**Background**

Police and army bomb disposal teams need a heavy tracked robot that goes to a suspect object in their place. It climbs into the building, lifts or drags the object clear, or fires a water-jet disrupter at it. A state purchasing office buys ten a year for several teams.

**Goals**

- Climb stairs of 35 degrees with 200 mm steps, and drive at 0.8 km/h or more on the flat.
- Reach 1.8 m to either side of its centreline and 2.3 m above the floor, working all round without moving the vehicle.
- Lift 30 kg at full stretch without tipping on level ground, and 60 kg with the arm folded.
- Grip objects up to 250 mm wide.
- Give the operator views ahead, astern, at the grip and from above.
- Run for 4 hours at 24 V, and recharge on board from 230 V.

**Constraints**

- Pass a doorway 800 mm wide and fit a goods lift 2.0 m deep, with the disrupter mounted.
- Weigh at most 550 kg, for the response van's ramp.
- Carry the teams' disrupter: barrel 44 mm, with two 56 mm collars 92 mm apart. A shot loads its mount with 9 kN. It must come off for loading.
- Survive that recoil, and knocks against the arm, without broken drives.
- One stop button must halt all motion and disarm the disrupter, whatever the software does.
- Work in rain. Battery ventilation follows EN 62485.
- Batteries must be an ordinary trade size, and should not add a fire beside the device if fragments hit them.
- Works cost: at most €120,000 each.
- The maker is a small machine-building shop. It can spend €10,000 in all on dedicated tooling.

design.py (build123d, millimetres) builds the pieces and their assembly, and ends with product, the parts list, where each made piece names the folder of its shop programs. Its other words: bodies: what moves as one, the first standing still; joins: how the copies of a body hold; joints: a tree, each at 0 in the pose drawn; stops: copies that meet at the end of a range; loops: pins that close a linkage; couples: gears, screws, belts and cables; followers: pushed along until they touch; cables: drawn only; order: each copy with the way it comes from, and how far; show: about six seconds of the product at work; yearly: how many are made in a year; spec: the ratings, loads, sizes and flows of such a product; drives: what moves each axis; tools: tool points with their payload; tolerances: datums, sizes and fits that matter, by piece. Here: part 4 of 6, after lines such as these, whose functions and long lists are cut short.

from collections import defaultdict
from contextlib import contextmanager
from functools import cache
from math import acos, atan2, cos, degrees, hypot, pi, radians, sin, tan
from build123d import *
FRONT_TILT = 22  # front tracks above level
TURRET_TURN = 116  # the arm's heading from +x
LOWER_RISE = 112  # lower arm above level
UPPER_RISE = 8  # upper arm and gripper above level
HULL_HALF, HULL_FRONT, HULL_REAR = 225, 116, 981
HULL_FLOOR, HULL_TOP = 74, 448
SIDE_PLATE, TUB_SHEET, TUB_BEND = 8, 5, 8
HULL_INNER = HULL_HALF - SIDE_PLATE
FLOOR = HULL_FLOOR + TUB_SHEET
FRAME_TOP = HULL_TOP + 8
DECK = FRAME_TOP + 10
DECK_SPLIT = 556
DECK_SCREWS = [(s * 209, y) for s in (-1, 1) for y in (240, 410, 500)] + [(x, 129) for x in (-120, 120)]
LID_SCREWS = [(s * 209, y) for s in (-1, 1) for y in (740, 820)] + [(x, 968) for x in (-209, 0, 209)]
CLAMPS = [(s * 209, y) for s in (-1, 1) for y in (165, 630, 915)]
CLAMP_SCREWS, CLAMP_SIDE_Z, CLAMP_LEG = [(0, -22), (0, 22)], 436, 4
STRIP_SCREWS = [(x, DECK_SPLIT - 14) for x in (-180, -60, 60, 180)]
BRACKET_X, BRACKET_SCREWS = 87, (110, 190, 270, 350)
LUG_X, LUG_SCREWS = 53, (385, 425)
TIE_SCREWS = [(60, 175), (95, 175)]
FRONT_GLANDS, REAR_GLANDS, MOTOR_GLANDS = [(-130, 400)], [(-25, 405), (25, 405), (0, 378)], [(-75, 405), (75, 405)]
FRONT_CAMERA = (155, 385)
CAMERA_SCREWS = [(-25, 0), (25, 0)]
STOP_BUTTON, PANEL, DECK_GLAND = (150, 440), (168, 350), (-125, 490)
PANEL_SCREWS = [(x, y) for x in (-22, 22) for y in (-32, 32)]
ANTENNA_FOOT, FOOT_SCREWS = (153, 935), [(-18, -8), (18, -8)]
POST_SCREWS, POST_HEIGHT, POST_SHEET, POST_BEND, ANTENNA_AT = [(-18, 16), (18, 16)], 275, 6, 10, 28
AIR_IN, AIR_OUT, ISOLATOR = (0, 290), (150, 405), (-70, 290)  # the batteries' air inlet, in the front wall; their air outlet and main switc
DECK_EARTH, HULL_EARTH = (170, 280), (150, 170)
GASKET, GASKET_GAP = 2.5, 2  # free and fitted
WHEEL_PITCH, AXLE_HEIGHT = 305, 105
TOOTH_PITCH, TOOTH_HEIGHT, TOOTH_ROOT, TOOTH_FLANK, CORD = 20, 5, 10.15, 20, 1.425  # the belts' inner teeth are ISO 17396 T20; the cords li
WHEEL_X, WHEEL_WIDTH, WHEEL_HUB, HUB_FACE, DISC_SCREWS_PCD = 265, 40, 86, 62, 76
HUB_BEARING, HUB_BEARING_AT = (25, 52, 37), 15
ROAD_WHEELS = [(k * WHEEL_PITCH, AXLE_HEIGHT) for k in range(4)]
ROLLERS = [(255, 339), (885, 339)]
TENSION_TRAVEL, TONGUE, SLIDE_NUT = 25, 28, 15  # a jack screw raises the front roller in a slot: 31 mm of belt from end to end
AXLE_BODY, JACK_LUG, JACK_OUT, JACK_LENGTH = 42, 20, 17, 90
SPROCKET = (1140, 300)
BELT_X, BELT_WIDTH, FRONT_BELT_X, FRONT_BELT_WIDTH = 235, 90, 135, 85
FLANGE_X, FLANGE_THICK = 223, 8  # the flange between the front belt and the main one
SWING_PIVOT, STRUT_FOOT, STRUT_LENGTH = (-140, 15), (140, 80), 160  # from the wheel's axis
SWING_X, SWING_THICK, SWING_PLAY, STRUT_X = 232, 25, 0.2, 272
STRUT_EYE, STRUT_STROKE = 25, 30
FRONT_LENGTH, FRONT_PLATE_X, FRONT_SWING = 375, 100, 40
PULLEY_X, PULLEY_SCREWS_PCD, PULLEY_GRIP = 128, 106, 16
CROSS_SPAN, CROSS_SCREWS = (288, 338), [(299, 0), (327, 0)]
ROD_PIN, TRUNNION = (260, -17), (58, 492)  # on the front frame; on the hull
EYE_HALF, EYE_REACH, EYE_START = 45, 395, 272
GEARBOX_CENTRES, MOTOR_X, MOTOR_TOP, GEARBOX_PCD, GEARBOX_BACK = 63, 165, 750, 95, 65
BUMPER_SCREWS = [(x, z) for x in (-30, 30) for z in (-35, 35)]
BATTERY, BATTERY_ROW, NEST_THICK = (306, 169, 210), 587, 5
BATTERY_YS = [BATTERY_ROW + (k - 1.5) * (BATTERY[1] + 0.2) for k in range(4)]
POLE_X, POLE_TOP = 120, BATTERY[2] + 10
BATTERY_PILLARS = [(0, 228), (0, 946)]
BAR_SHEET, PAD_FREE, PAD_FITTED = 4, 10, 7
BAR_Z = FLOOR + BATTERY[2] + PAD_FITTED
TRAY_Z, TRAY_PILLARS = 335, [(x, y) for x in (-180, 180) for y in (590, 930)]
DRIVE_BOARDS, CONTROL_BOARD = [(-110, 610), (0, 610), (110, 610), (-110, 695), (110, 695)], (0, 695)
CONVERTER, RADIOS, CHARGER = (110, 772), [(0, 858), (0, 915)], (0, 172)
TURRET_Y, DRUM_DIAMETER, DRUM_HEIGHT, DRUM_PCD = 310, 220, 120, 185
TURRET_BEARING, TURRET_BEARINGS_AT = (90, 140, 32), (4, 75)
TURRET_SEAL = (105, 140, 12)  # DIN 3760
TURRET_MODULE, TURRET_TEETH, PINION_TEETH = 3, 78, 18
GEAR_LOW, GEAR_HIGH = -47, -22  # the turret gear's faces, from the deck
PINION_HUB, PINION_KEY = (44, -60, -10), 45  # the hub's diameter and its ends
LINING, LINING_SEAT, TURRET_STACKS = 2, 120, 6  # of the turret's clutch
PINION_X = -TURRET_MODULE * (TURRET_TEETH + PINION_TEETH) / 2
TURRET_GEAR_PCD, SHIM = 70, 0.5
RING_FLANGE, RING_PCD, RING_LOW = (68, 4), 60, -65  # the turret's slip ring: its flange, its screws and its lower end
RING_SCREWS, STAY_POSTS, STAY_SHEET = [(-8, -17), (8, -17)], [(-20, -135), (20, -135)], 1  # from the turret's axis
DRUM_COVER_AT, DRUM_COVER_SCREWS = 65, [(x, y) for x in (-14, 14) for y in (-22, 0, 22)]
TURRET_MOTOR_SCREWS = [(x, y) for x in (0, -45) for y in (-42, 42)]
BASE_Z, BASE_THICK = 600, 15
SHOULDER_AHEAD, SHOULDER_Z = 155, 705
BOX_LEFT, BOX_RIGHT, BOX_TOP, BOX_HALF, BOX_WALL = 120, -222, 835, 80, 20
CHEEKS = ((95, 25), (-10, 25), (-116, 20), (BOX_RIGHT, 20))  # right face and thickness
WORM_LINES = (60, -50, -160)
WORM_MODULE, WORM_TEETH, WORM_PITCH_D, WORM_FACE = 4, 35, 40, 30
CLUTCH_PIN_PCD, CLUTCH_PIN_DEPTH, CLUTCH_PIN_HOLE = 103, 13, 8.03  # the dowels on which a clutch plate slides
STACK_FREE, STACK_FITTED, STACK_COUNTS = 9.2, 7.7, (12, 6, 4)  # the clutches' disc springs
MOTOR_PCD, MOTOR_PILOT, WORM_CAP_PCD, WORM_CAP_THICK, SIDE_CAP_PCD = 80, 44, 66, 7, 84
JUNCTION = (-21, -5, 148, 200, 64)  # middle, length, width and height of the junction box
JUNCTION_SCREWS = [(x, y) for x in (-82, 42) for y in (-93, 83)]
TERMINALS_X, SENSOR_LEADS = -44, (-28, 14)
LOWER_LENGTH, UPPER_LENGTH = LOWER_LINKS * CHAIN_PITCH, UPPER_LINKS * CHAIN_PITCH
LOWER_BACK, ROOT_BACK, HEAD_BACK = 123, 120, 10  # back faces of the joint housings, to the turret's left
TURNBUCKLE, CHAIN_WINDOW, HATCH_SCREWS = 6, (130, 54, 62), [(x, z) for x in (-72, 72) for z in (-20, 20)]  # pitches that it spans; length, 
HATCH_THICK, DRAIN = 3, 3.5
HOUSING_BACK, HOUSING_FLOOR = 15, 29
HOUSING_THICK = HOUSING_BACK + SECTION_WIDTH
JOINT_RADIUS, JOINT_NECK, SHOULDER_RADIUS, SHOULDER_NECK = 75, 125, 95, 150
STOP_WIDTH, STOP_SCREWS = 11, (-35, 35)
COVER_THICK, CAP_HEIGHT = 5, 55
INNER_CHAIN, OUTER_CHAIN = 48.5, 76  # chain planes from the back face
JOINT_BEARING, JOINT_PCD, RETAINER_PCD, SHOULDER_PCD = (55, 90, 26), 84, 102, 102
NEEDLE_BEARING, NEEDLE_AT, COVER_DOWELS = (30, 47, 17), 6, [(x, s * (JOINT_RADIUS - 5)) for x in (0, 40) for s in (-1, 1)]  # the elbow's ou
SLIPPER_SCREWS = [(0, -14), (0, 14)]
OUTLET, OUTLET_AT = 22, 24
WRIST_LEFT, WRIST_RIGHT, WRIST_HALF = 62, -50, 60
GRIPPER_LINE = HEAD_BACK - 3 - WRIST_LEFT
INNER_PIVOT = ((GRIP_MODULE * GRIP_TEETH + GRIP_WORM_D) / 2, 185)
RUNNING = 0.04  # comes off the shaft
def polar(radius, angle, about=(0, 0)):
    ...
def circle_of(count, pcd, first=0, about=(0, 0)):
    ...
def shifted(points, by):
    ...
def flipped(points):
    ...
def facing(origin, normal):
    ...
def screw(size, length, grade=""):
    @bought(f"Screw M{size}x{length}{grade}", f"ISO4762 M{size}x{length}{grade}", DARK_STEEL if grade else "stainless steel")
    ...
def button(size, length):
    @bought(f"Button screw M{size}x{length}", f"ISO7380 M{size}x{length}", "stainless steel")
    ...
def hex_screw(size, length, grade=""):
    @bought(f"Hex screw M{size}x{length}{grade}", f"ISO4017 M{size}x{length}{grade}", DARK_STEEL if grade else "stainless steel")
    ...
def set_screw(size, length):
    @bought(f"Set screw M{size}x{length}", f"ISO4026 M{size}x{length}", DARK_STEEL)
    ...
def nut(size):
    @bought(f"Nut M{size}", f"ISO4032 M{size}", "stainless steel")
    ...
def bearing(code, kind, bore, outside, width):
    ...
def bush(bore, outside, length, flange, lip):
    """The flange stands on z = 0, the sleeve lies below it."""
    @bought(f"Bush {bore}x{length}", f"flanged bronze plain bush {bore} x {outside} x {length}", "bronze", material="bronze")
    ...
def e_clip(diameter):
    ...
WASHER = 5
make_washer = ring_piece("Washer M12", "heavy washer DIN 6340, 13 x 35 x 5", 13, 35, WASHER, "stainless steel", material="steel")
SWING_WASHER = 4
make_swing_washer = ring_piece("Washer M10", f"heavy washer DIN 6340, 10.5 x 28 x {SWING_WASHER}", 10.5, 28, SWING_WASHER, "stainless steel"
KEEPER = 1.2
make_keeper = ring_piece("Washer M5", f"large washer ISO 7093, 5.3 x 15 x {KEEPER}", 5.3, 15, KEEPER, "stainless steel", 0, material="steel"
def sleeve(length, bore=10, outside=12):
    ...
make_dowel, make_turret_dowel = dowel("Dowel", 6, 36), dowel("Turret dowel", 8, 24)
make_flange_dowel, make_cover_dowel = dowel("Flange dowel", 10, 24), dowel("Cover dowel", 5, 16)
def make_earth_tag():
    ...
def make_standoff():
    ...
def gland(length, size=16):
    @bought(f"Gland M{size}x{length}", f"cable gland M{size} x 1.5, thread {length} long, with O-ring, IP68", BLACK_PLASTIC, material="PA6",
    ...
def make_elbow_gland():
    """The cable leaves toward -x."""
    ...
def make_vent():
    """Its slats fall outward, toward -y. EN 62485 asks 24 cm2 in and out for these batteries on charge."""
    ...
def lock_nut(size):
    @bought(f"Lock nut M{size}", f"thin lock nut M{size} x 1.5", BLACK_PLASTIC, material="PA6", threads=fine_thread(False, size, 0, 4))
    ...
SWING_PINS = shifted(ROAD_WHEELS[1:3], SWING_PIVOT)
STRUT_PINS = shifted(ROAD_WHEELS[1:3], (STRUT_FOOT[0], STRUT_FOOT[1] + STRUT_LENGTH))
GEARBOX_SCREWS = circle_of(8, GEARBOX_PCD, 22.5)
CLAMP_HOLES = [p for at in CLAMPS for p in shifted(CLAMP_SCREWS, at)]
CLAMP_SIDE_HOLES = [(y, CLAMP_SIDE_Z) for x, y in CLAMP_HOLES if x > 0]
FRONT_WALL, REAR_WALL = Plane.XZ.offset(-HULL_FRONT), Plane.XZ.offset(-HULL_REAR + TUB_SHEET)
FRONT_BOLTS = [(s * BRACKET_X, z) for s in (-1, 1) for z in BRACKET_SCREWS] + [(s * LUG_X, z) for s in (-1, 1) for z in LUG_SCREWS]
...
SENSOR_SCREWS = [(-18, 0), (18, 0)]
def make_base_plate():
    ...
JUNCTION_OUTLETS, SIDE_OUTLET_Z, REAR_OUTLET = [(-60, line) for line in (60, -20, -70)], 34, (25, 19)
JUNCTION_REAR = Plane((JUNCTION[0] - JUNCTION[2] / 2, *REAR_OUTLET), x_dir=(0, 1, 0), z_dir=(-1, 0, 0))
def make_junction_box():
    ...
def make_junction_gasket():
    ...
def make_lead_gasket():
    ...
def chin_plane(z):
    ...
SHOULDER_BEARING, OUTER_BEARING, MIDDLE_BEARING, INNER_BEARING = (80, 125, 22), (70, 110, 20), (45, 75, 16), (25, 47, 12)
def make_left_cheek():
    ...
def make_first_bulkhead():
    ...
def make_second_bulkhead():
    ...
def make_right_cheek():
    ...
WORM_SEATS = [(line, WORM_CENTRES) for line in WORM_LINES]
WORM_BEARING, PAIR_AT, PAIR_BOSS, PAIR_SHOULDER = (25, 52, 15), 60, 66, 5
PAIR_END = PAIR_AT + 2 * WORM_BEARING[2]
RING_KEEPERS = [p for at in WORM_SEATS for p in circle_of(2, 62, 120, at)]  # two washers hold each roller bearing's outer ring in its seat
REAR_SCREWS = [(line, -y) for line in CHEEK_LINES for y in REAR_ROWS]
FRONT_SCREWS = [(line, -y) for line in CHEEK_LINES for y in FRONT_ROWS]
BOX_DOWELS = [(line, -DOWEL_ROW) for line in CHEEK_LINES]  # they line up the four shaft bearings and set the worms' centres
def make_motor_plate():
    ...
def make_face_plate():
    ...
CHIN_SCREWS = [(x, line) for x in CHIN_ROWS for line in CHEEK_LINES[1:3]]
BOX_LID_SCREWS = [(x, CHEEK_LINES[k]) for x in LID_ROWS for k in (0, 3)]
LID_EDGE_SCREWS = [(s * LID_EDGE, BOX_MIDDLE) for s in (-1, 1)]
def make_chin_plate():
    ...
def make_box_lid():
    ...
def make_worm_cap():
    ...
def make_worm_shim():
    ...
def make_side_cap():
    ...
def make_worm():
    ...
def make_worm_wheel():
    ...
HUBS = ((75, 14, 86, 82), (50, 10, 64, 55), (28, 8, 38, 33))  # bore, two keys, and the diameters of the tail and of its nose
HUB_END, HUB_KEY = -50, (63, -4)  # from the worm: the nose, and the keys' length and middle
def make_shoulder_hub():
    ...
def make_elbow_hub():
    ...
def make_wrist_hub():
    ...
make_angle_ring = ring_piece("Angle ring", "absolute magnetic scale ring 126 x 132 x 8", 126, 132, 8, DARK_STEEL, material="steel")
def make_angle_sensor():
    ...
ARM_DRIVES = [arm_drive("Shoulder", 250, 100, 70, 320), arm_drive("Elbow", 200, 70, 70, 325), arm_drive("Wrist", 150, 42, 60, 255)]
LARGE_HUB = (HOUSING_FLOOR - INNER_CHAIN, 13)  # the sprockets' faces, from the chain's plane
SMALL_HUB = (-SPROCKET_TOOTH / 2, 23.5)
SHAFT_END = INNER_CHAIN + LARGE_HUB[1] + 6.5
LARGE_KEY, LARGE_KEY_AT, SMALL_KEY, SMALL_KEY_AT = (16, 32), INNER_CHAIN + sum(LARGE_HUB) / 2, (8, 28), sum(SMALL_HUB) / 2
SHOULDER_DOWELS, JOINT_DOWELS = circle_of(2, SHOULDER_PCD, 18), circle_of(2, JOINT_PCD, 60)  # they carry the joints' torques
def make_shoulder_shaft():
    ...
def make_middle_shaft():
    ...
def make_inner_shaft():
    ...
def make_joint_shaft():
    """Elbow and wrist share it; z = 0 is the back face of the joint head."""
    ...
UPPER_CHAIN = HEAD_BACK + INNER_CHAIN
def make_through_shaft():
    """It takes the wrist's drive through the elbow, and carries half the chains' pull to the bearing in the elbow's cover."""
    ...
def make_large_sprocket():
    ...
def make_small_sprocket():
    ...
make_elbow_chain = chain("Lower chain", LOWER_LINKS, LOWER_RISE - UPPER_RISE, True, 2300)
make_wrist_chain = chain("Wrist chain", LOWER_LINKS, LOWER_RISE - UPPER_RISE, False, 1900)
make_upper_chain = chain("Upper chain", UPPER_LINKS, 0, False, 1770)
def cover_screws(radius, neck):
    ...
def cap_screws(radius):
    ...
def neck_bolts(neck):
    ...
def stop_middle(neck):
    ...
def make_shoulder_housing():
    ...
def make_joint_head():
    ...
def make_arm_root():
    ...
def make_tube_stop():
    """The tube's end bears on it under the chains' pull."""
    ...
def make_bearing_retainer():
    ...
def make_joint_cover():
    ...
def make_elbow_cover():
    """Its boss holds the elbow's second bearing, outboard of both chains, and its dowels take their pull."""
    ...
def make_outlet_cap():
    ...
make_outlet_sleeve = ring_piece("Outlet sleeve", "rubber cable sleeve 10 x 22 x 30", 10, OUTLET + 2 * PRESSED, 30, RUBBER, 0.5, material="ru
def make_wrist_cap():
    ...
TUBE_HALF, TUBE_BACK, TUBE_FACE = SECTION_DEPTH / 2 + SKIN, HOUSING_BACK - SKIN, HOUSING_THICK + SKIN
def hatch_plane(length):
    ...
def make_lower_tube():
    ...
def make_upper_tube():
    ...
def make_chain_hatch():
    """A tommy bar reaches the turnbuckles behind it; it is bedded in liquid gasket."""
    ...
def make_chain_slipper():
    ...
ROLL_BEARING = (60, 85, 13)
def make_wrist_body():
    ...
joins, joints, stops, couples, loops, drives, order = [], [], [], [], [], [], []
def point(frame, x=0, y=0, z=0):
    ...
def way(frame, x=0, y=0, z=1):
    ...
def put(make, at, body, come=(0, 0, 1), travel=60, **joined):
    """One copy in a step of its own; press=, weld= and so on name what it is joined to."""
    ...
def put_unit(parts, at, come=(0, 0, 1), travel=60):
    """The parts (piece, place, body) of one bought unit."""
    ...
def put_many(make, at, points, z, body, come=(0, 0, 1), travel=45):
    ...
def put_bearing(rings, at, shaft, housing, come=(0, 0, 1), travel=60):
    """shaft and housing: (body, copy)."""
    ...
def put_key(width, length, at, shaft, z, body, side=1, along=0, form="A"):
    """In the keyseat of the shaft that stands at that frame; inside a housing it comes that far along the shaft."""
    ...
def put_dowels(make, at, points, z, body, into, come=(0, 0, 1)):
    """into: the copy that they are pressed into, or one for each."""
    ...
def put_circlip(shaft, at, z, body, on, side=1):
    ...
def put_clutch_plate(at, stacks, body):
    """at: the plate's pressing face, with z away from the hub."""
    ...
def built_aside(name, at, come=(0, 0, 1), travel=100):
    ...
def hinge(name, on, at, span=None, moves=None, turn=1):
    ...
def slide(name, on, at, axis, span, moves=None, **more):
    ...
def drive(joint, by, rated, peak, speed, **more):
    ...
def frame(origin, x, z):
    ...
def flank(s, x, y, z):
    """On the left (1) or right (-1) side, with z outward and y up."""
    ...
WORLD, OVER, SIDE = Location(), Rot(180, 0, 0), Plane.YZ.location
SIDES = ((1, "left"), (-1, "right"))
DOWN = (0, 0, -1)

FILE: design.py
def put_through(make, size, at, wall, body="hull", come=(0, 0, 1)):
    """A gland or button in a wall, with its lock nut behind."""
    put(make, at, body, travel=40)
    put(lock_nut(size), at * Pos(0, 0, -wall) * OVER, body, come, 80)


THROUGH_HATCH = [(0, 0, 60), (0, -400, 0)]  # off the inside of a flank, then up
HUB_RINGS = bearing("DAC25520037", "sealed double-row hub bearing", *HUB_BEARING)

# ---------------------------------------------------------------- hull: MIG fillet welds
tub = put(make_hull_tub, WORLD, "hull")
hull_sides = [put(make_hull_side, SIDE * Pos(0, 0, HULL_INNER if s > 0 else -HULL_HALF), "hull", (0, 0, s), weld=tub) for s, _ in SIDES]
put(make_deck_frame, Pos(0, 0, HULL_TOP), "hull", weld=[tub, *hull_sides])
JACK_REACH = TENSION_TRAVEL + 4  # from the lug to the tension axle
JACKS = {s: flank(s, HULL_HALF, ROLLERS[0][0], ROLLERS[0][1] - AXLE_BODY / 2 - JACK_REACH) for s, _ in SIDES}
for at, side in zip(JACKS.values(), hull_sides):
    put(make_jack_lug, at, "hull", weld=side)
inside_front = frame((0, HULL_FRONT + TUB_SHEET, 0), (-1, 0, 0), (0, 1, 0))
outside_rear = frame((0, HULL_REAR, 0), (-1, 0, 0), (0, 1, 0))
for at in [FRONT_WALL.location * Pos(*p) for p in FRONT_GLANDS] + [outside_rear * Pos(*p) for p in REAR_GLANDS]:
    put_through(gland(10), 16, at, TUB_SHEET, come=THROUGH_HATCH)
put_through(make_vent, 63, FRONT_WALL.location * Pos(*AIR_IN), TUB_SHEET, come=THROUGH_HATCH)  # the pivot brackets keep the front belts' mud off it
for make, size, points in ((gland(10, 25), 25, MOTOR_GLANDS), (make_vent, 63, [AIR_OUT])):
    for x, z in points:
        put_through(make, size, outside_rear * Pos(-x, z), TUB_SHEET, come=THROUGH_HATCH)
put(make_earth_tag, Pos(*HULL_EARTH, FLOOR), "hull")
put(screw(5, 8), Pos(*HULL_EARTH, FLOOR + 3), "hull")
put(make_drive_camera, FRONT_WALL.location * Pos(*FRONT_CAMERA), "hull")
put_many(screw(5, 12), inside_front, shifted(CAMERA_SCREWS, (-FRONT_CAMERA[0], FRONT_CAMERA[1])), 0, "hull")


def put_stub(make, at, plate, body="hull", length=25, washer=make_washer, turn=0):
    """An axle or pin, screwed from behind a plate of that thickness."""
    name = put(make, at, body, travel=20)
    behind = at * Pos(0, 0, -plate) * OVER
    come = THROUGH_HATCH if body == "hull" else (0, 0, 1)
    put(washer, behind * Rot(0, 0, turn), body, come)
    put(screw(12, length), behind * Pos(0, 0, WASHER), body, come)
    return name


def put_hub_cap(at, body="hull"):
    put(make_hub_cap, at, body, travel=20)
    put(button(10, 25), at * Pos(0, 0, 12), body, travel=30)


def put_tension_screw(at, body):
    put(make_washer, at, body, travel=20)
    put(screw(12, 120), at * Pos(0, 0, WASHER), body, travel=125)


def put_wheel(make, name, at, on, axle_copy, put_end=put_hub_cap):
    """A wheel with its bearing and hub cap; on is the body that carries its axle."""
    with built_aside(name, at, travel=110):
        wheel = put(make, at, name)
        inner, _ = put_bearing(HUB_RINGS, at * Pos(0, 0, HUB_BEARING_AT), (on, None), (name, wheel))
        tread = put(make_tyre, at, name, travel=70, glue=wheel) if make is make_road_wheel else wheel
    joins.append([inner, axle_copy, "press"])
    put_end(at * Pos(0, 0, HUB_SEAT_END), on)
    hinge(name, on, Plane.YZ.location * Pos(at.position.Y, at.position.Z, at.position.X))
    return tread


def put_disc(make, name, at):
    put(make, at, name, travel=25)
    put_many(button(6, 16), at, DISC_SCREWS, HUB_FACE + 4, name)


def on_flank(s, angle):
    """An angle of the side view, as the frame of that flank counts it."""
    return angle if s > 0 else 180 - angle


# ---------------------------------------------------------------- front frame and its actuator
FRONT = SIDE * Pos(*ROAD_WHEELS[0]) * Rot(0, 0, 180 - FRONT_TILT)
with built_aside("pivot", WORLD, (0, -1, 0), 60):
    put(make_bracket_tie, WORLD, "hull")
    for s, _ in SIDES:
        put(make_pivot_bracket, SIDE * Pos(0, 0, s * BRACKET_X), "hull", (0, 0, s))
        put_many(screw(8, 35), flank(s, BRACKET_X + 10, 0, 0), [(s * y, z) for y, z in TIE_SCREWS], 0, "hull")
    pivot_axle = put(make_pivot_axle, SIDE * Pos(*ROAD_WHEELS[0]), "hull", travel=450)
    put_many(set_screw(8, 16), Pos(0, 0, AXLE_HEIGHT) * OVER, [(s * BRACKET_X, 0) for s, _ in SIDES], 36 - RUNNING / 2, "hull", travel=25)
put_many(screw(10, 20), inside_front, FRONT_BOLTS[:8], 0, "hull")

nose_axles = {}
for s, hand in SIDES:
    plate_at = FRONT * Pos(0, 0, s * (FRONT_PLATE_X + 10))
    outward = plate_at * (WORLD if s > 0 else OVER)
    with built_aside(f"{hand} front plate", outward, travel=240):
        plate = put(make_front_plate, outward, "front tracks")
        put(bush(40, 44, 19, 52, 2.5), outward * Pos(0, 0, -10) * OVER, "front tracks", press=plate)
        nose_axles[s] = put_stub(make_stub_axle, outward * Pos(FRONT_LENGTH, 0, 10), 20, "front tracks", 30, make_tension_cam, 90 - 90 * s)
hinge("front tracks", "hull", FRONT, [-FRONT_SWING - FRONT_TILT, FRONT_SWING - FRONT_TILT], turn=-1)

ROD_EYE = Vector(*point(FRONT, *ROD_PIN))
ROD_RUN = ROD_EYE - Vector(0, *TRUNNION)
STROKE = [round((Vector(*point(FRONT * Rot(0, 0, FRONT_TILT - s * FRONT_SWING), *ROD_PIN)) - Vector(0, *TRUNNION)).length - ROD_RUN.length - s) for s in (1, -1)]
ACTUATOR_AT = frame((0, *TRUNNION), (1, 0, 0), ROD_RUN)
with built_aside("actuator", WORLD, (0, -0.3, 1), 120):
    actuator = put_unit([(make_actuator_case, ACTUATOR_AT, "actuator"), (make_actuator_rod, ACTUATOR_AT * Pos(0, 0, ROD_RUN.length), "actuator rod"), (make_actuator_nose, ACTUATOR_AT, "actuator")], WORLD)
    for s, hand in SIDES:
        with built_aside(f"{hand} lug", SIDE, (0, 0, s), 40):
            lug = put(make_actuator_lug, SIDE * Pos(0, 0, s * LUG_X), "hull")
            put(bush(16, 18, 17, 24, 1.5), flank(s, LUG_X - 10, *TRUNNION) * OVER, "hull", press=lug)
put_many(screw(10, 20), inside_front, FRONT_BOLTS[8:], 0, "hull")
with built_aside("cross member", FRONT, (0, 1, 0), 90):
    put(make_cross_member, FRONT, "front tracks")
    ahead = FRONT * frame((0, -7, 0), (0, 0, 1), (1, 0, 0))
    legs = [(s * EYE_HALF, 0) for s, _ in SIDES]
    with built_aside("towing eye", ahead, travel=75):
        put(make_towing_eye, FRONT * Pos(0, -7, 0) * Rot(90, 0, 0), "front tracks")
        put_many(nut(12), ahead, legs, CROSS_SPAN[1], "front tracks", DOWN, 80)
    put_many(nut(12), ahead * OVER, legs, -CROSS_SPAN[0], "front tracks", travel=20)
for s, _ in SIDES:
    put_many(screw(10, 40), FRONT * (WORLD if s > 0 else OVER), CROSS_SCREWS, FRONT_PLATE_X + 20, "front tracks")


def put_pin(make, at, grip, clip, body):
    pin = put(make, at, body, travel=grip + 6)
    put(e_clip(clip), at * Pos(0, 0, -grip - {8: 1, 12: 1.3}[clip]), body, (-1, 0, 0), 16, snap=pin)


put_pin(make_rod_pin, FRONT * Pos(*ROD_PIN, 26), 52.2, 12, "front tracks")
hinge("actuator", "hull", SIDE * Pos(*TRUNNION))
slide("actuator rod", "actuator", ACTUATOR_AT * Pos(0, 0, ROD_RUN.length), (0, 0, 1), STROKE)
loops.append({"between": ["actuator rod", "front tracks"], "at": list(ROD_EYE), "axis": [1, 0, 0]})
drive("front tracks", actuator[:2], 720, 940, 5)

# ---------------------------------------------------------------- tracks
TRACK_PIECES = {1: (make_left_gearbox, make_left_motor, make_left_gearbox_shaft, make_left_belt), -1: (make_right_gearbox, make_right_motor, make_right_gearbox_shaft, make_right_belt)}
SPROCKET_MESH = [angle for _, angle, wheel in belt_places(MAIN_LOOP, TOOTH_PITCH, FIRST_TOOTH) if wheel == 2]
for s, hand in SIDES:
    gearbox, motor, shaft, main_belt = TRACK_PIECES[s]
    track, sprocket_turn, front_turn = f"{hand} track", on_flank(s, SPROCKET_MESH[len(SPROCKET_MESH) // 2]), on_flank(s, FIRST_TOOTH)
    at = flank(s, HULL_INNER, *SPROCKET)
    upright = Pos(s * MOTOR_X, SPROCKET[0] - GEARBOX_CENTRES, SPROCKET[1] + 136) * Rot(0, 0, 90 - 90 * s)
    unit = put_unit([(gearbox, at, "hull"), (motor, upright, "hull"), (shaft, at * Rot(0, 0, sprocket_turn), track)], at, DOWN, 80)
    put_many(button(8, 20), at, GEARBOX_SCREWS, SIDE_PLATE, "hull")
    put_key(8, 50, at * Rot(0, 0, sprocket_turn), 30, BELT_X - HULL_INNER + 30, track)
    sprocket = put(make_track_sprocket, flank(s, BELT_X, *SPROCKET) * Rot(0, 0, sprocket_turn), track, travel=70)
    put_hub_cap(flank(s, BELT_X + 60, *SPROCKET), track)
    hinge(track, "hull", SIDE * Pos(*SPROCKET, s * WHEEL_X))
    drive(track, [unit[0], unit[2]], 220, 400, 164)  # 1 km/h

    jack = JACKS[s] * frame((0, -JACK_LUG, JACK_OUT), (1, 0, 0), (0, -1, 0))
    with built_aside(f"{hand} jack screw", jack, travel=JACK_LUG + JACK_REACH + 5):
        put(hex_screw(10, JACK_LENGTH), jack * Pos(0, 0, JACK_LENGTH - JACK_LUG - JACK_REACH), "hull")
        put(nut(10), jack, "hull", DOWN)
    wheels = {}  # name: copy, place, guide disc
    for k in (1, 2):
        y, z = ROAD_WHEELS[k]
        name, swing, strut, rod = f"{hand} wheel {k + 1}", f"{hand} swing arm {k}", f"{hand} strut {k}", f"{hand} strut rod {k}"
        pivot, foot = flank(s, HULL_HALF, *SWING_PINS[k - 1]), flank(s, SWING_X + SWING_THICK, y + STRUT_FOOT[0], z + STRUT_FOOT[1])
        put(make_swing_pin, pivot, "hull", travel=20)
        with built_aside(swing, pivot, travel=40):
            arm = put(make_swing_arm, SIDE * Pos(y, z, SWING_X if s > 0 else -SWING_X - SWING_THICK), swing)
            put(sleeve(SWING_THICK, 25, 28), flank(s, SWING_X, *SWING_PINS[k - 1]), swing, press=arm)
            swing_axle = put(make_swing_axle, flank(s, SWING_X + SWING_THICK, y, z), swing, press=arm)
            put(make_lower_strut_pin, foot, swing, press=arm)
        pin_end = pivot * Pos(0, 0, SWING_X + SWING_THICK + SWING_PLAY - HULL_HALF)
        put(make_hub_cap, pin_end, "hull", travel=20)
        put(screw(10, 70), pin_end * Pos(0, 0, 12), "hull", travel=75)
        put(make_swing_washer, pivot * Pos(0, 0, -SIDE_PLATE) * OVER, "hull", THROUGH_HATCH)
        put(nut(10), pivot * Pos(0, 0, -SIDE_PLATE - SWING_WASHER) * OVER, "hull", THROUGH_HATCH)
        put_stub(make_upper_strut_pin, flank(s, HULL_HALF, *STRUT_PINS[k - 1]), SIDE_PLATE, length=20)
        strut_at = foot * Pos(0, 0, STRUT_X - SWING_X - SWING_THICK)
        put_unit([(make_strut, strut_at, strut), (make_strut_rod, strut_at, rod)], strut_at, travel=45)
        for up, body in ((0, swing), (STRUT_LENGTH, "hull")):
            put_hub_cap(strut_at * Pos(0, up, STRUT_EYE + SWING_PLAY), body)
        hinge(swing, "hull", SIDE * Pos(*SWING_PINS[k - 1], s * (SWING_X + SWING_THICK / 2)))
        hinge(strut, "hull", strut_at * Pos(0, STRUT_LENGTH, STRUT_EYE / 2))
        slide(rod, strut, strut_at * Pos(0, 0, STRUT_EYE / 2), (0, 1, 0), [0, STRUT_STROKE], holds_by="load")
        loops.append({"between": [rod, swing], "at": point(strut_at, 0, 0, STRUT_EYE / 2), "axis": [1, 0, 0]})
        at = flank(s, WHEEL_X, y, z)
        wheels[name] = put_wheel(make_road_wheel, name, at, swing, swing_axle), at, make_wheel_disc
    for name, centre, make, disc in (("wheel 4", ROAD_WHEELS[3], make_road_wheel, make_wheel_disc), ("rear roller", ROLLERS[1], make_top_roller, make_roller_disc)):
        stub, at = put_stub(make_stub_axle, flank(s, HULL_HALF, *centre), SIDE_PLATE, length=20), flank(s, WHEEL_X, *centre)
        wheels[f"{hand} {name}"] = put_wheel(make, f"{hand} {name}", at, "hull", stub), at, disc
    put(make_slide_nut, flank(s, HULL_INNER, *ROLLERS[0]), "hull", [(0, 0, -60), (0, 400, 0)])
    stub, at = put(make_tension_axle, flank(s, HULL_HALF, *ROLLERS[0]), "hull", travel=20), flank(s, WHEEL_X, *ROLLERS[0])
    wheels[f"{hand} front roller"] = put_wheel(make_top_roller, f"{hand} front roller", at, "hull", stub, put_tension_screw), at, make_roller_disc

    first, at = f"{hand} wheel 1", flank(s, WHEEL_X, *ROAD_WHEELS[0]) * Rot(0, 0, front_turn)
    pulley_at = at * Pos(0, 0, PULLEY_X - WHEEL_X)
    with built_aside(f"{hand} pulley", at, travel=210):
        pulley = put(make_front_pulley, pulley_at, first)
        pulley_ring, _ = put_bearing(bearing("6007-2RS", "ball bearing", 35, 62, 14), pulley_at, ("hull", None), (first, pulley), DOWN)
    joins.append([pulley_ring, pivot_axle, "press"])
    nose, nose_at = f"{hand} nose wheel", FRONT * (WORLD if s > 0 else OVER) * Pos(FRONT_LENGTH, 0, FRONT_PLATE_X + 20 + WHEEL_X - HULL_HALF)
    nose_wheel = put_wheel(make_nose_wheel, nose, nose_at, "front tracks", nose_axles[s])
    # A belt slides on from outside, its teeth along the grooves, before the discs and the flange go on; its horns come last and pass no wheel.
    front_belt = put(make_front_belt, FRONT * (WORLD if s > 0 else OVER) * Pos(0, 0, FRONT_BELT_X), "front tracks", "wound")
    put_disc(make_nose_disc, nose, nose_at)
    couples.append({"follows": nose, "drive": first, "between": [nose_wheel, pulley], "belt": front_belt})
    put(make_belt_flange, at * Pos(0, 0, FLANGE_X - WHEEL_X), first, travel=110)
    wheels[first] = put_wheel(make_front_wheel, first, at, "hull", pivot_axle), at, make_wheel_disc
    put_many(screw(8, 40), at, PULLEY_SCREWS, FRONT_WHEEL_BACK + PULLEY_GRIP, first, travel=125)
    band = put(main_belt, SIDE * Pos(0, 0, BELT_X if s > 0 else -BELT_X - BELT_WIDTH), "hull", "wound")
    for name, (wheel, at, disc) in wheels.items():
        put_disc(disc, name, at)
        couples.append({"follows": name, "drive": track, "between": [wheel, sprocket], "belt": band})

TAIL = frame((0, SPROCKET[0] + GEARBOX_BACK, SPROCKET[1]), (-1, 0, 0), (0, 1, 0))
with built_aside("cross bar", TAIL):
    put(make_cross_bar, TAIL, "hull")
    put(make_drive_camera, TAIL * Pos(0, 0, 10), "hull")
    put_many(screw(5, 16), TAIL * OVER, CAMERA_SCREWS, 0, "hull")
for s, _ in SIDES:
    put(make_bumper, TAIL * Pos(s * MOTOR_X, 0, 10), "hull")
    put_many(screw(8, 25), TAIL * Pos(s * MOTOR_X, 0, 14), BUMPER_SCREWS, 0, "hull")

# ---------------------------------------------------------------- batteries and electronics
put(make_battery_nest, Pos(0, 0, FLOOR), "hull", [(0, -12, 0), (0, 0, 400)])
isolator_at = outside_rear * Pos(-ISOLATOR[0], ISOLATOR[1], -TUB_SHEET)
put(make_isolator, isolator_at, "hull", [(0, 0, -65), (0, 400, 0)])
put(lock_nut(22), isolator_at * Pos(0, 0, TUB_SHEET), "hull")
for make, at in zip((make_bar_hook, make_battery_pillar), BATTERY_PILLARS):
    put(make, Pos(*at, FLOOR + NEST_THICK), "hull", travel=400)
put_many(make_tray_pillar, WORLD, TRAY_PILLARS, FLOOR + NEST_THICK, "hull", travel=400)
put_many(button(8, 25), OVER, flipped(BATTERY_PILLARS + TRAY_PILLARS), -HULL_FLOOR, "hull")
put(make_charger, Pos(*CHARGER, FLOOR), "hull", travel=400)
put_many(screw(4, 8), Pos(*CHARGER), unit_screws("charger"), FLOOR + 4, "hull")
for y in BATTERY_YS:
    put(make_battery, Pos(0, y, FLOOR), "hull", travel=400)
put_many(make_terminal_fuse, WORLD, [(-POLE_X, y) for y in BATTERY_YS[::2]], FLOOR + POLE_TOP, "hull")
with built_aside("battery bar", WORLD, [(0, 19, 0), (0, 0, 60), (0, -30, 0), (0, 0, 200)]):
    put(make_battery_pad, Pos(0, 0, BAR_Z), "hull", DOWN, glue=put(make_battery_bar, Pos(0, 0, BAR_Z), "hull"))
put(screw(8, 20), Pos(*BATTERY_PILLARS[1], BAR_Z + BAR_SHEET), "hull")
TRAY = Pos(0, 0, TRAY_Z)
with built_aside("tray", WORLD, travel=150):
    tray = put(make_tray, TRAY, "hull")
    joins.extend([post, tray, "press"] for post in put_many(make_standoff, TRAY, BOARD_POSTS, 0, "hull", DOWN, 15))
    put_many(make_drive_board, TRAY, DRIVE_BOARDS, 8, "hull")
    put(make_control_board, TRAY * Pos(*CONTROL_BOARD, 8), "hull")
    put_many(screw(3, 6), TRAY, BOARD_POSTS, 9.6, "hull")
    for make, (kind, at) in zip((make_amplifier, make_amplifier, make_contactor, make_fuse, make_drive_fuses, make_converter, make_data_radio, make_video_radio, make_return_diode), TRAY_UNITS):
        put(make, TRAY * Pos(*at, 4), "hull")
        put_many(screw(4, 8), TRAY * Pos(*at), unit_screws(kind), 8, "hull")
put_many(screw(8, 16), TRAY, TRAY_PILLARS, 4, "hull")

# ---------------------------------------------------------------- front deck with the turret's bearing and drive
DRUM = Pos(0, TURRET_Y, DECK)
SPINDLE = DRUM * Rot(0, 0, TURRET_TURN)
PINION = DRUM * Pos(PINION_X, 0)
TAPER_RINGS = bearing("32018", "taper roller bearing", *TURRET_BEARING)
gear_phase = (180 - TURRET_TURN) * TURRET_TEETH / 360 % 1
pinion_at = PINION * Rot(0, 0, (gear_phase + 0.5) * 360 / PINION_TEETH)
with built_aside("front deck", WORLD):
    deck = put(make_front_deck, Pos(0, 0, FRAME_TOP), "hull")  # it and the drum are bedded in liquid gasket
    put(make_seam_gasket, frame((0, DECK_SPLIT - 1, DECK), (1, 0, 0), (0, 1, 0)), "hull", glue=deck)
    put(make_earth_tag, Pos(*DECK_EARTH, FRAME_TOP) * OVER, "hull")
    put(screw(5, 12), Pos(*DECK_EARTH, FRAME_TOP - 3) * OVER, "hull")
    drum = put(make_turret_drum, DRUM, "hull")
    put_dowels(make_turret_dowel, DRUM, circle_of(2, DRUM_PCD), FRAME_TOP - DECK, "hull", drum, DOWN)
    put(make_drum_cover, DRUM * DRUM_SIDE.location, "hull", travel=20)
    put_many(button(4, 12), DRUM * DRUM_SIDE.location, DRUM_COVER_SCREWS, 3, "hull")
    put_many(screw(10, 30), DRUM * OVER, circle_of(8, DRUM_PCD, 22.5), DECK - FRAME_TOP, "hull")
    upper, _ = put_bearing(TAPER_RINGS, DRUM * Pos(0, 0, TURRET_BEARINGS_AT[1]), ("turret", None), ("hull", drum))
    put(make_turret_seal, DRUM * Pos(0, 0, DRUM_HEIGHT - TURRET_SEAL[2]), "hull", press=drum)
    spindle = put(make_turret_spindle, SPINDLE, "turret", travel=130, press=upper)
    put_bearing(TAPER_RINGS, DRUM * Pos(0, 0, TURRET_BEARINGS_AT[0]), ("turret", spindle), ("hull", drum), DOWN)
    put_dowels(make_turret_dowel, SPINDLE, GEAR_DOWELS, TURRET_BEARINGS_AT[0] + SHIM - 12, "turret", spindle, DOWN)
    put(make_preload_shim, SPINDLE * Pos(0, 0, TURRET_BEARINGS_AT[0]), "turret", DOWN)
    with built_aside("turret clutch", SPINDLE, DOWN):
        turret_hub = put(make_turret_hub, SPINDLE, "turret")
        put_dowels(make_turret_dowel, SPINDLE, CLUTCH_PINS, TURRET_HUB_LOW + CLUTCH_PIN_DEPTH - 24, "turret", turret_hub, DOWN)
        put(make_clutch_lining, SPINDLE * Pos(0, 0, GEAR_HIGH), "turret", DOWN)
        turret_gear = put(make_turret_gear, SPINDLE, "turret", DOWN)
        put(make_clutch_lining, SPINDLE * Pos(0, 0, GEAR_WEB) * OVER, "turret")
        put_clutch_plate(SPINDLE * Pos(0, 0, GEAR_WEB - LINING) * OVER, TURRET_STACKS, "turret")
    put_many(screw(8, 50), SPINDLE * OVER, GEAR_SCREWS, -TURRET_HUB_LOW, "turret", travel=55)
    put_unit([(make_turret_slip_ring, SPINDLE, "turret"), (make_turret_ring_core, DRUM, "hull")], DRUM, travel=220)
    put_many(screw(4, 12), SPINDLE, circle_of(3, RING_PCD), SPINDLE_TOP + 5 + RING_FLANGE[1], "turret")
    put_many(make_stay_post, DRUM, STAY_POSTS, RING_LOW, "hull", DOWN, 20)
    put(make_ring_stay, DRUM * Pos(0, 0, RING_LOW), "hull", DOWN)
    for size, points in ((5, STAY_POSTS), (4, RING_SCREWS)):
        put_many(screw(size, 8), DRUM * OVER, flipped(points), STAY_SHEET - RING_LOW, "hull")
    put_through(make_stop_button, 22, Pos(*STOP_BUTTON, DECK), DECK - FRAME_TOP)
    put_through(gland(15), 16, Pos(*DECK_GLAND, DECK), DECK - FRAME_TOP)
    put(make_switch_panel, Pos(*PANEL, DECK), "hull")
    put_many(screw(4, 16), Pos(*PANEL), PANEL_SCREWS, DECK + 6, "hull")
put_many(button(6, 16), WORLD, DECK_SCREWS, DECK, "hull")
put(make_lid_gasket, Pos(0, 0, FRAME_TOP), "hull")
put(make_rear_lid, Pos(0, 0, FRAME_TOP + GASKET_GAP), "hull")
put_many(button(6, 16), WORLD, LID_SCREWS, DECK, "hull")
put_unit([(make_lid_clamp, Pos(x, y, DECK) * Rot(0, 0, 180 * (x < 0)), "hull") for x, y in CLAMPS], WORLD)
for s, _ in SIDES:
    put_many(button(6, 12), flank(s, HULL_HALF, 0, 0), [(s * y, z) for y, z in CLAMP_SIDE_HOLES], CLAMP_LEG, "hull", travel=20)
put_many(button(6, 25), WORLD, CLAMP_HOLES, DECK + 8, "hull")
put(make_deck_strip, Pos(0, 0, DECK), "hull")
put_many(screw(6, 16), WORLD, STRIP_SCREWS, DECK + 8.5, "hull")
with built_aside("turret drive", WORLD, travel=200):
    turret_motor = put_unit([(make_turret_motor, PINION, "hull"), (make_turret_motor_shaft, pinion_at, "turret pinion")], WORLD)
    put(make_pilot_ring, PINION, "hull", DOWN)
    put_key(8, PINION_KEY, pinion_at, 25, sum(PINION_HUB[1:]) / 2, "turret pinion")
    pinion = put(make_turret_pinion, pinion_at, "turret pinion", DOWN)
    put(make_pinion_washer, pinion_at * Pos(0, 0, PINION_HUB[1]) * OVER, "turret pinion")
    put(screw(6, 16), pinion_at * Pos(0, 0, PINION_HUB[1] - 3) * OVER, "turret pinion")
put_many(screw(6, 90), PINION, TURRET_MOTOR_SCREWS, 81, "hull", travel=100)
hinge("turret", "hull", DRUM, [70 - TURRET_TURN, 470 - TURRET_TURN])
hinge("turret pinion", "hull", PINION)
couples.append({"follows": "turret pinion", "drive": "turret", "ratio": -TURRET_TEETH / PINION_TEETH, "between": [pinion, turret_gear]})
drive("turret", turret_motor, 380, 560, 12)

for (x, y), make, (_, hand) in zip(FEET, (make_data_antenna, make_video_antenna), SIDES[::-1]):
    foot = Pos(x, y, DECK)
    shelf = foot * Pos(0, 28 + ANTENNA_AT, POST_HEIGHT)
    with built_aside(f"{hand} antenna", WORLD, travel=30):
        put(make_antenna_foot, foot, "hull")
        put(make_antenna_post, foot * Pos(0, 28), "hull", (0, 1, 0))
        put_many(button(6, 16), foot * frame((0, 28 + POST_SHEET, 0), (-1, 0, 0), (0, 1, 0)), POST_SCREWS, 0, "hull")
        put(make, shelf, "hull")
        put(nut(10), shelf * Pos(0, 0, -POST_SHEET) * OVER, "hull", travel=20)
    put_many(screw(6, 30), foot, FOOT_SCREWS, 23.5, "hull")

# ---------------------------------------------------------------- turret box
BASE = SPINDLE * Pos(0, 0, SPINDLE_TOP)
BOX = BASE * frame((SHOULDER_AHEAD, 0, SHOULDER_Z - BASE_Z), (1, 0, 0), (0, 1, 0))
ENDS = BOX * frame((0, 0, 0), (0, 0, 1), (1, 0, 0))
LOWER = BOX * Rot(0, 0, -LOWER_RISE)
IN_PHASE = BOX * Rot(0, 0, -UPPER_RISE)  # with the wrist straight, the chains keep every sprocket in line with the upper arm
ELBOW = LOWER * Pos(LOWER_LENGTH, 0)
UPPER = ELBOW * Rot(0, 0, LOWER_RISE - UPPER_RISE)
WRIST = UPPER * Pos(UPPER_LENGTH, 0)
AXES = ("shoulder", "elbow", "wrist")
CARRIERS, CLUTCHES = ("lower arm", "middle shaft", "inner shaft"), ("lower arm", "elbow clutch", "wrist clutch")
WORM_RINGS = bearing("7205", "angular contact ball bearing, matched for a preloaded pair back to back,", *WORM_BEARING)
FLOATING_RINGS = bearing("NU205", "cylindrical roller bearing", *WORM_BEARING)
SHAFT_RINGS = [bearing(code, "ball bearing", *size) for code, size in (("6014", OUTER_BEARING), ("6009", MIDDLE_BEARING), ("6005-2RS", INNER_BEARING))]
worm_wheels, worms, arm_motors, shafts = [], [], [], []
with built_aside("turret box", BASE, travel=120):  # its plates are bedded in liquid gasket, and the worms packed with grease
    cheeks = [put(make_left_cheek, BOX * Pos(0, 0, CHEEKS[0][0]), "turret")]
    main_ring, _ = put_bearing(bearing("6016-2RS", "ball bearing", *SHOULDER_BEARING), BOX * Pos(0, 0, BOX_LEFT - SHOULDER_BEARING[2]), ("lower arm", None), ("turret", cheeks[0]))
    for k, (make_shaft, make_hub, make_cheek) in enumerate(((make_shoulder_shaft, make_shoulder_hub, make_first_bulkhead), (make_middle_shaft, make_elbow_hub, make_second_bulkhead), (make_inner_shaft, make_wrist_hub, make_right_cheek))):
        body, at, line = CARRIERS[k], IN_PHASE if k else LOWER, WORM_LINES[k]
        shafts.append(put(make_shaft, at, body, travel=(160, 320, 450)[k], **({} if k else {"press": main_ring})))
        if k < 2:
            size, end = (((55, 60, 30, 70, 2.5), HOUSING_FLOOR - 2.7), ((30, 34, 26, 42, 2), SHAFT_END))[k]
            put(bush(*size), at * Pos(0, 0, LOWER_BACK + end), body, press=shafts[k])
        for side in (-1, 1):
            put_key(HUBS[k][1], HUB_KEY[0], at, HUBS[k][0], line + HUB_KEY[1], body, side)
        with built_aside(f"{AXES[k]} clutch", at, DOWN, 110):
            hub_at, clutch = at * Pos(0, 0, line), CLUTCHES[k]
            hub = put(make_hub, hub_at, clutch)
            put_dowels(make_turret_dowel, hub_at, CLUTCH_PINS, 0.5 - WORM_FACE / 2 + CLUTCH_PIN_DEPTH - 24, clutch, hub, DOWN)
            put(make_angle_ring, hub_at * Pos(0, 0, 19), clutch, glue=hub)
            worm_wheels.append(put(make_worm_wheel, BOX * Pos(0, 0, line) * Rot(0, 0, -90), clutch, DOWN))
            put_clutch_plate(hub_at * Pos(0, 0, -WORM_FACE / 2) * OVER, STACK_COUNTS[k], clutch)
        if k:
            hinge(clutch, "turret", hub_at, turn=-1)
            loops.append({"between": [clutch, body], "at": point(hub_at, HUBS[k][0] / 2), "axis": way(hub_at)})
        cheek_at = BOX * Pos(0, 0, CHEEKS[k + 1][0])
        cheeks.append(put(make_cheek, cheek_at, "turret", DOWN))
        put_bearing(SHAFT_RINGS[k], cheek_at, (body, shafts[k]), ("turret", cheeks[-1]), DOWN)
        put_circlip((70, 45, 25)[k], at, CHEEKS[k + 1][0], body, shafts[k], -1)
    put_dowels(make_turret_dowel, ENDS, BOX_DOWELS, BOX_HALF - 12, "turret", cheeks)
    put_dowels(make_turret_dowel, ENDS, BOX_DOWELS, -BOX_HALF - 12, "turret", cheeks, DOWN)
    worm_frames = [ENDS * Pos(*seat_at) * Rot(0, 0, -90) for seat_at in WORM_SEATS]
    for axis, at in zip(AXES, worm_frames):
        worms.append(put(make_worm, at, f"{axis} worm", (-1, 0, 0)))
        hinge(f"{axis} worm", "turret", at)
    with built_aside("motor plate", ENDS, DOWN, 60):
        motor_plate = put(make_motor_plate, ENDS * Pos(0, 0, -BOX_HALF - BOX_WALL), "turret")
        for axis, at, worm in zip(AXES, worm_frames, worms):
            put_bearing(FLOATING_RINGS, at * OVER * Pos(0, 0, BOX_HALF), (f"{axis} worm", worm), ("turret", motor_plate), DOWN)
        put_many(make_keeper, ENDS, RING_KEEPERS, -BOX_HALF, "turret")
        put_many(button(5, 10), ENDS, RING_KEEPERS, KEEPER - BOX_HALF, "turret")
    put_many(screw(8, 25), ENDS * OVER, flipped(REAR_SCREWS), BOX_HALF + BOX_WALL - 8.5, "turret")
    face_plate = put(make_face_plate, ENDS * Pos(0, 0, BOX_HALF), "turret")
    put_many(screw(8, 25), ENDS, FRONT_SCREWS, BOX_HALF + BOX_WALL - 8.5, "turret")
    for axis, at, worm, seat_at in zip(AXES, worm_frames, worms, WORM_SEATS):
        for z in (PAIR_AT, PAIR_AT + WORM_BEARING[2]):
            put_bearing(WORM_RINGS, at * Pos(0, 0, z), (f"{axis} worm", worm), ("turret", face_plate))
        put(make_washer, at * Pos(0, 0, PAIR_END), f"{axis} worm")
        put(hex_screw(12, 25), at * Pos(0, 0, PAIR_END + WASHER), f"{axis} worm")
        put(make_worm_shim, at * Pos(0, 0, PAIR_END), "turret")
        cap = ENDS * Pos(*seat_at, BOX_HALF + BOX_WALL)
        put(make_worm_cap, cap, "turret")
        put_many(button(5, 16), cap, circle_of(6, WORM_CAP_PCD), WORM_CAP_THICK, "turret")
    with built_aside("base plate", BASE, DOWN):
        put(make_base_plate, BASE, "turret")
        put_many(make_angle_sensor, BASE, SENSORS, BASE_THICK, "turret")
        put_many(screw(4, 12), BASE, [p for at in SENSORS for p in shifted(SENSOR_SCREWS, at)], BASE_THICK + 5, "turret")
    put_many(screw(8, 30), BASE * OVER, flipped(BASE_SCREWS), 0, "turret")
    chin = BOX * chin_plane(0).location
    put(make_chin_plate, chin, "turret")
    put_many(button(5, 16), chin, CHIN_SCREWS, 8, "turret")
    lid = BASE * Pos(SHOULDER_AHEAD, 0, BOX_TOP - BASE_Z)
    put(make_box_lid, lid, "turret")
    put_many(button(5, 16), lid, BOX_LID_SCREWS, 8, "turret")
    put_many(button(5, 14), lid, LID_EDGE_SCREWS, 8, "turret")
    side_cap = BOX * Pos(0, 0, BOX_RIGHT) * OVER
    with built_aside("side cap", side_cap, travel=60):
        put(make_side_cap, side_cap, "turret")
        put_through(make_elbow_gland, 16, side_cap * Pos(0, 0, 20), 6, "turret")
    put_many(screw(5, 12), side_cap, circle_of(4, SIDE_CAP_PCD, 45), 5, "turret")
put_many(screw(10, 20), BASE, SPINDLE_SCREWS, BASE_THICK - 7, "turret")
terminals = BASE * Pos(TERMINALS_X, 0, BASE_THICK) * Rot(0, 0, 90)
put(make_terminals, terminals, "turret")
put_many(screw(4, 12), terminals, unit_screws("terminals"), 4, "turret")
put(make_junction_gasket, BASE * Pos(0, 0, BASE_THICK), "turret", travel=80)
with built_aside("junction box", BASE, travel=80):
    junction = BASE * Pos(0, 0, BASE_THICK + GASKET_GAP)
    junction_box = put(make_junction_box, junction, "turret")
    put(make_lead_gasket, BASE * frame((JUNCTION[0] + JUNCTION[2] / 2, SENSOR_LEADS[0], BASE_THICK + SENSOR_LEADS[1]), (0, 1, 0), (1, 0, 0)), "turret", glue=junction_box)
    for at in JUNCTION_OUTLETS:
        put_through(gland(10), 16, junction * Pos(*at, JUNCTION[4]), 3, "turret")
    put_through(gland(10), 16, junction * frame((0, JUNCTION[1] - JUNCTION[3] / 2, SIDE_OUTLET_Z), (1, 0, 0), (0, -1, 0)), 3, "turret", [(0, 0, 15), (0, 60, 0)])
    put_through(gland(10, 20), 20, junction * JUNCTION_REAR.location, 3, "turret", (0, 0, 1))
put_many(screw(4, 16), junction, JUNCTION_SCREWS, 8, "turret", travel=80)
for k, (gearhead, motor, brake, shaft, band) in enumerate(ARM_DRIVES):
    at = ENDS * Pos(*WORM_SEATS[k], -BOX_HALF - BOX_WALL) * Rot(0, 180, 0)
    unit = put_unit([*((part, at, "turret") for part in (gearhead, motor, brake, band)), (shaft, at * Rot(0, 0, 90), f"{AXES[k]} worm")], at)
    arm_motors.append([unit[0], unit[-1]])
    for s in (-1, 1):
        put_many(screw(5, 16), at, [p for p in circle_of(4, MOTOR_PCD, 45) if s * p[0] > 0], 8, "turret", [(0, 0, 20), (s * 25, 0, 0), (0, 150, 0)])

# ---------------------------------------------------------------- arm
JOINT_RINGS = bearing("3011-2RS", "double-row angular contact bearing", *JOINT_BEARING)


def put_neck_bolts(at, neck, body):
    for s in (-1, 1):
        side = at * frame((0, s * JOINT_RADIUS, 0), (1, 0, 0), (0, s, 0))
        put_many(button(8, 18), side, [(x, -s * z) for t, x, z in neck_bolts(neck) if t == s], 0, body)


def put_stop(at, neck, body):
    put(make_tube_stop, at * Pos(stop_middle(neck), 0), body, travel=90)
    put_many(button(4, 20), at * Pos(stop_middle(neck), 0), [(0, y) for y in STOP_SCREWS], HOUSING_FLOOR, body)


def put_tube(make, at, length, body, come):
    with built_aside(f"{body} tube", at, come, 100):
        tube = put(make, at, body)
        put(make_chain_slipper, at * Pos(length / 2, 0), body, (1, 0, 0), 320)
        put_many(button(6, 20), at * Pos(length / 2, 0), [(x, 0) for _, x in SLIPPER_SCREWS], TUBE_FACE, body)
    return tube


def put_hatch(at, length, body):
    put(make_chain_hatch, at * hatch_plane(length).location, body, travel=20)
    put_many(button(4, 12), at * hatch_plane(length).location, HATCH_SCREWS, HATCH_THICK, body, travel=15)


def put_head(at, body, next_body):
    """A joint head with its bearing; gives the head and the bearing's inner ring."""
    with built_aside(f"{body} head", at, (-1, 0, 0), 70):
        head = put(make_joint_head, at, body)
        inner, _ = put_bearing(JOINT_RINGS, at * Pos(0, 0, HOUSING_FLOOR - JOINT_BEARING[2]), (next_body, None), (body, head), travel=100)
        put(make_bearing_retainer, at * Pos(0, 0, HOUSING_FLOOR), body, travel=80)
        put_many(button(5, 12), at, circle_of(4, RETAINER_PCD, 45), HOUSING_FLOOR + 3, body)
        put_stop(at, JOINT_NECK, body)
    put_neck_bolts(at, JOINT_NECK, body)
    return head, inner


def put_large_sprocket(at, shaft, body):
    """at: the back face of the housing, turned like the shaft."""
    for side in (-1, 1):
        put_key(*LARGE_KEY, at, 55, LARGE_KEY_AT, body, side, 70, "AB")
    sprocket = put(make_large_sprocket, at * Pos(0, 0, INNER_CHAIN), body, travel=80)
    put_circlip(55, at, INNER_CHAIN + LARGE_HUB[1], body, shaft)
    return sprocket


def put_small_sprocket(at, shaft, body):
    """at: the chain's plane, with z toward the shaft's end."""
    for side in (-1, 1):
        put_key(*SMALL_KEY, at, 30, SMALL_KEY_AT, body, side, 60)
    sprocket = put(make_small_sprocket, at, body)
    put_circlip(30, at, SMALL_HUB[1], body, shaft)
    return sprocket


def put_cover(at, body, cap, cover=make_joint_cover, radius=JOINT_RADIUS, neck=JOINT_NECK):
    face = at * Pos(0, 0, HOUSING_THICK)
    cover_copy = put(cover, face, body, travel=35)
    if cover is make_elbow_cover:
        put_dowels(make_cover_dowel, face, COVER_DOWELS, COVER_THICK - 16, body, elbow_head)
        put_bearing(bearing("NA4906-2RS", "needle roller bearing", *NEEDLE_BEARING), face * Pos(0, 0, NEEDLE_AT), ("through shaft", through_shaft), (body, cover_copy))
        put_circlip(30, face, NEEDLE_AT + NEEDLE_BEARING[2], "through shaft", through_shaft)
    put_many(button(4, 12), face, cover_screws(radius, neck), COVER_THICK, body, travel=15)
    cap_copy = put(cap, face * Pos(0, 0, COVER_THICK), body, travel=30)
    if cap is make_outlet_cap:
        put(make_outlet_sleeve, face * facing((*polar(36, 45), COVER_THICK + OUTLET_AT), (1, 1, 0)).location, body, travel=35, press=cap_copy)
    flat = cap is make_wrist_cap
    put_many(screw(4, 8 if flat else 10), face, cap_screws(radius - 3), COVER_THICK + (4 if flat else 5), body, travel=30)


shoulder_at = LOWER * Pos(0, 0, LOWER_BACK)
put(make_shoulder_housing, shoulder_at, "lower arm", travel=110)
put_dowels(make_flange_dowel, shoulder_at, SHOULDER_DOWELS, 2, "lower arm", shafts[0])
put_many(screw(8, 20), shoulder_at, circle_of(10, SHOULDER_PCD), HOUSING_FLOOR - 7, "lower arm")
put_stop(shoulder_at, SHOULDER_NECK, "lower arm")
elbow_driver = put_large_sprocket(IN_PHASE * Pos(0, 0, LOWER_BACK), shafts[1], "middle shaft")
wrist_driver = put_small_sprocket(IN_PHASE * Pos(0, 0, LOWER_BACK + OUTER_CHAIN), shafts[2], "inner shaft")
put_tube(make_lower_tube, shoulder_at, LOWER_LENGTH, "lower arm", (0, 0, 1))
put_neck_bolts(shoulder_at, SHOULDER_NECK, "lower arm")
elbow_head_at = ELBOW * Pos(0, 0, LOWER_BACK) * Rot(0, 0, 180)
elbow_head, elbow_ring = put_head(elbow_head_at, "lower arm", "upper arm")

root_at, elbow_shaft_at = UPPER * Pos(0, 0, ROOT_BACK) * OVER, UPPER * Pos(0, 0, LOWER_BACK)
with built_aside("arm root", root_at, travel=80):
    put(make_arm_root, root_at, "upper arm")
    put_stop(root_at, JOINT_NECK, "upper arm")
    with built_aside("elbow shaft", elbow_shaft_at, travel=30):
        elbow_shaft = put(make_joint_shaft, elbow_shaft_at, "upper arm", press=elbow_ring)
        for end in (Pos(0, 0, SHAFT_END), Pos(0, 0, -17) * OVER):
            put(bush(30, 34, 26, 42, 2), elbow_shaft_at * end, "upper arm", press=elbow_shaft)
    put_dowels(make_flange_dowel, elbow_shaft_at, JOINT_DOWELS, -29, "upper arm", elbow_shaft)
    put_many(screw(8, 20), elbow_shaft_at, circle_of(6, JOINT_PCD, 30), -10, "upper arm")
elbow_sprocket = put_large_sprocket(elbow_shaft_at, elbow_shaft, "upper arm")
through_shaft = put(make_through_shaft, UPPER, "through shaft", DOWN, 200)
relay_in = put_small_sprocket(UPPER * Pos(0, 0, LOWER_BACK + OUTER_CHAIN), through_shaft, "through shaft")
relay_out = put_small_sprocket(UPPER * Pos(0, 0, UPPER_CHAIN) * OVER, through_shaft, "through shaft")
# Each chain is pulled through its tube, then closed and tightened by its turnbuckle, behind the hatch.
lower_chains = [put(make, shoulder_at * Pos(0, 0, z), "lower arm", "threaded") for make, z in ((make_elbow_chain, INNER_CHAIN), (make_wrist_chain, OUTER_CHAIN))]
put_hatch(shoulder_at, LOWER_LENGTH, "lower arm")
upper_tube = put_tube(make_upper_tube, UPPER * Pos(0, 0, HEAD_BACK), UPPER_LENGTH, "upper arm", DOWN)
put_neck_bolts(root_at, JOINT_NECK, "upper arm")
wrist_head_at = WRIST * Pos(0, 0, HEAD_BACK) * Rot(0, 0, 180)
_, wrist_ring = put_head(wrist_head_at, "upper arm", "wrist")

# ---------------------------------------------------------------- wrist and gripper
HAND = WRIST * frame((0, 0, GRIPPER_LINE), (0, 0, 1), (1, 0, 0))
PALM = HAND * frame((0, 0, 0), (1, 0, 0), (0, -1, 0))
ROLL_RINGS = bearing("61912-2RS", "ball bearing", *ROLL_BEARING)
wrist_shaft_at = WRIST * Pos(0, 0, HEAD_BACK)
with built_aside("wrist", wrist_shaft_at, DOWN, 80):
    wrist_body = put(make_wrist_body, HAND, "wrist")
    wrist_shaft = put(make_joint_shaft, wrist_shaft_at, "wrist", press=wrist_ring)
    put_dowels(make_flange_dowel, wrist_shaft_at, JOINT_DOWELS, -29, "wrist", wrist_shaft)
    put_many(screw(8, 20), wrist_shaft_at, circle_of(6, JOINT_PCD, 30), -10, "wrist")
wrist_sprocket = put_large_sprocket(wrist_shaft_at, wrist_shaft, "wrist")
upper_chain = put(make_upper_chain, UPPER * Pos(0, 0, UPPER_CHAIN), "upper arm", "threaded")
put_hatch(UPPER * Pos(0, 0, HEAD_BACK), UPPER_LENGTH, "upper arm")
roll_rings = [put_bearing(ROLL_RINGS, HAND * turn * Pos(0, 0, WRIST_HALF - ROLL_BEARING[2]), ("gripper", None), ("wrist", wrist_body))[0] for turn in (WORLD, OVER)]

grip_worm_at, grip_wheels = HAND * Pos(0, 0, INNER_PIVOT[1]), {}
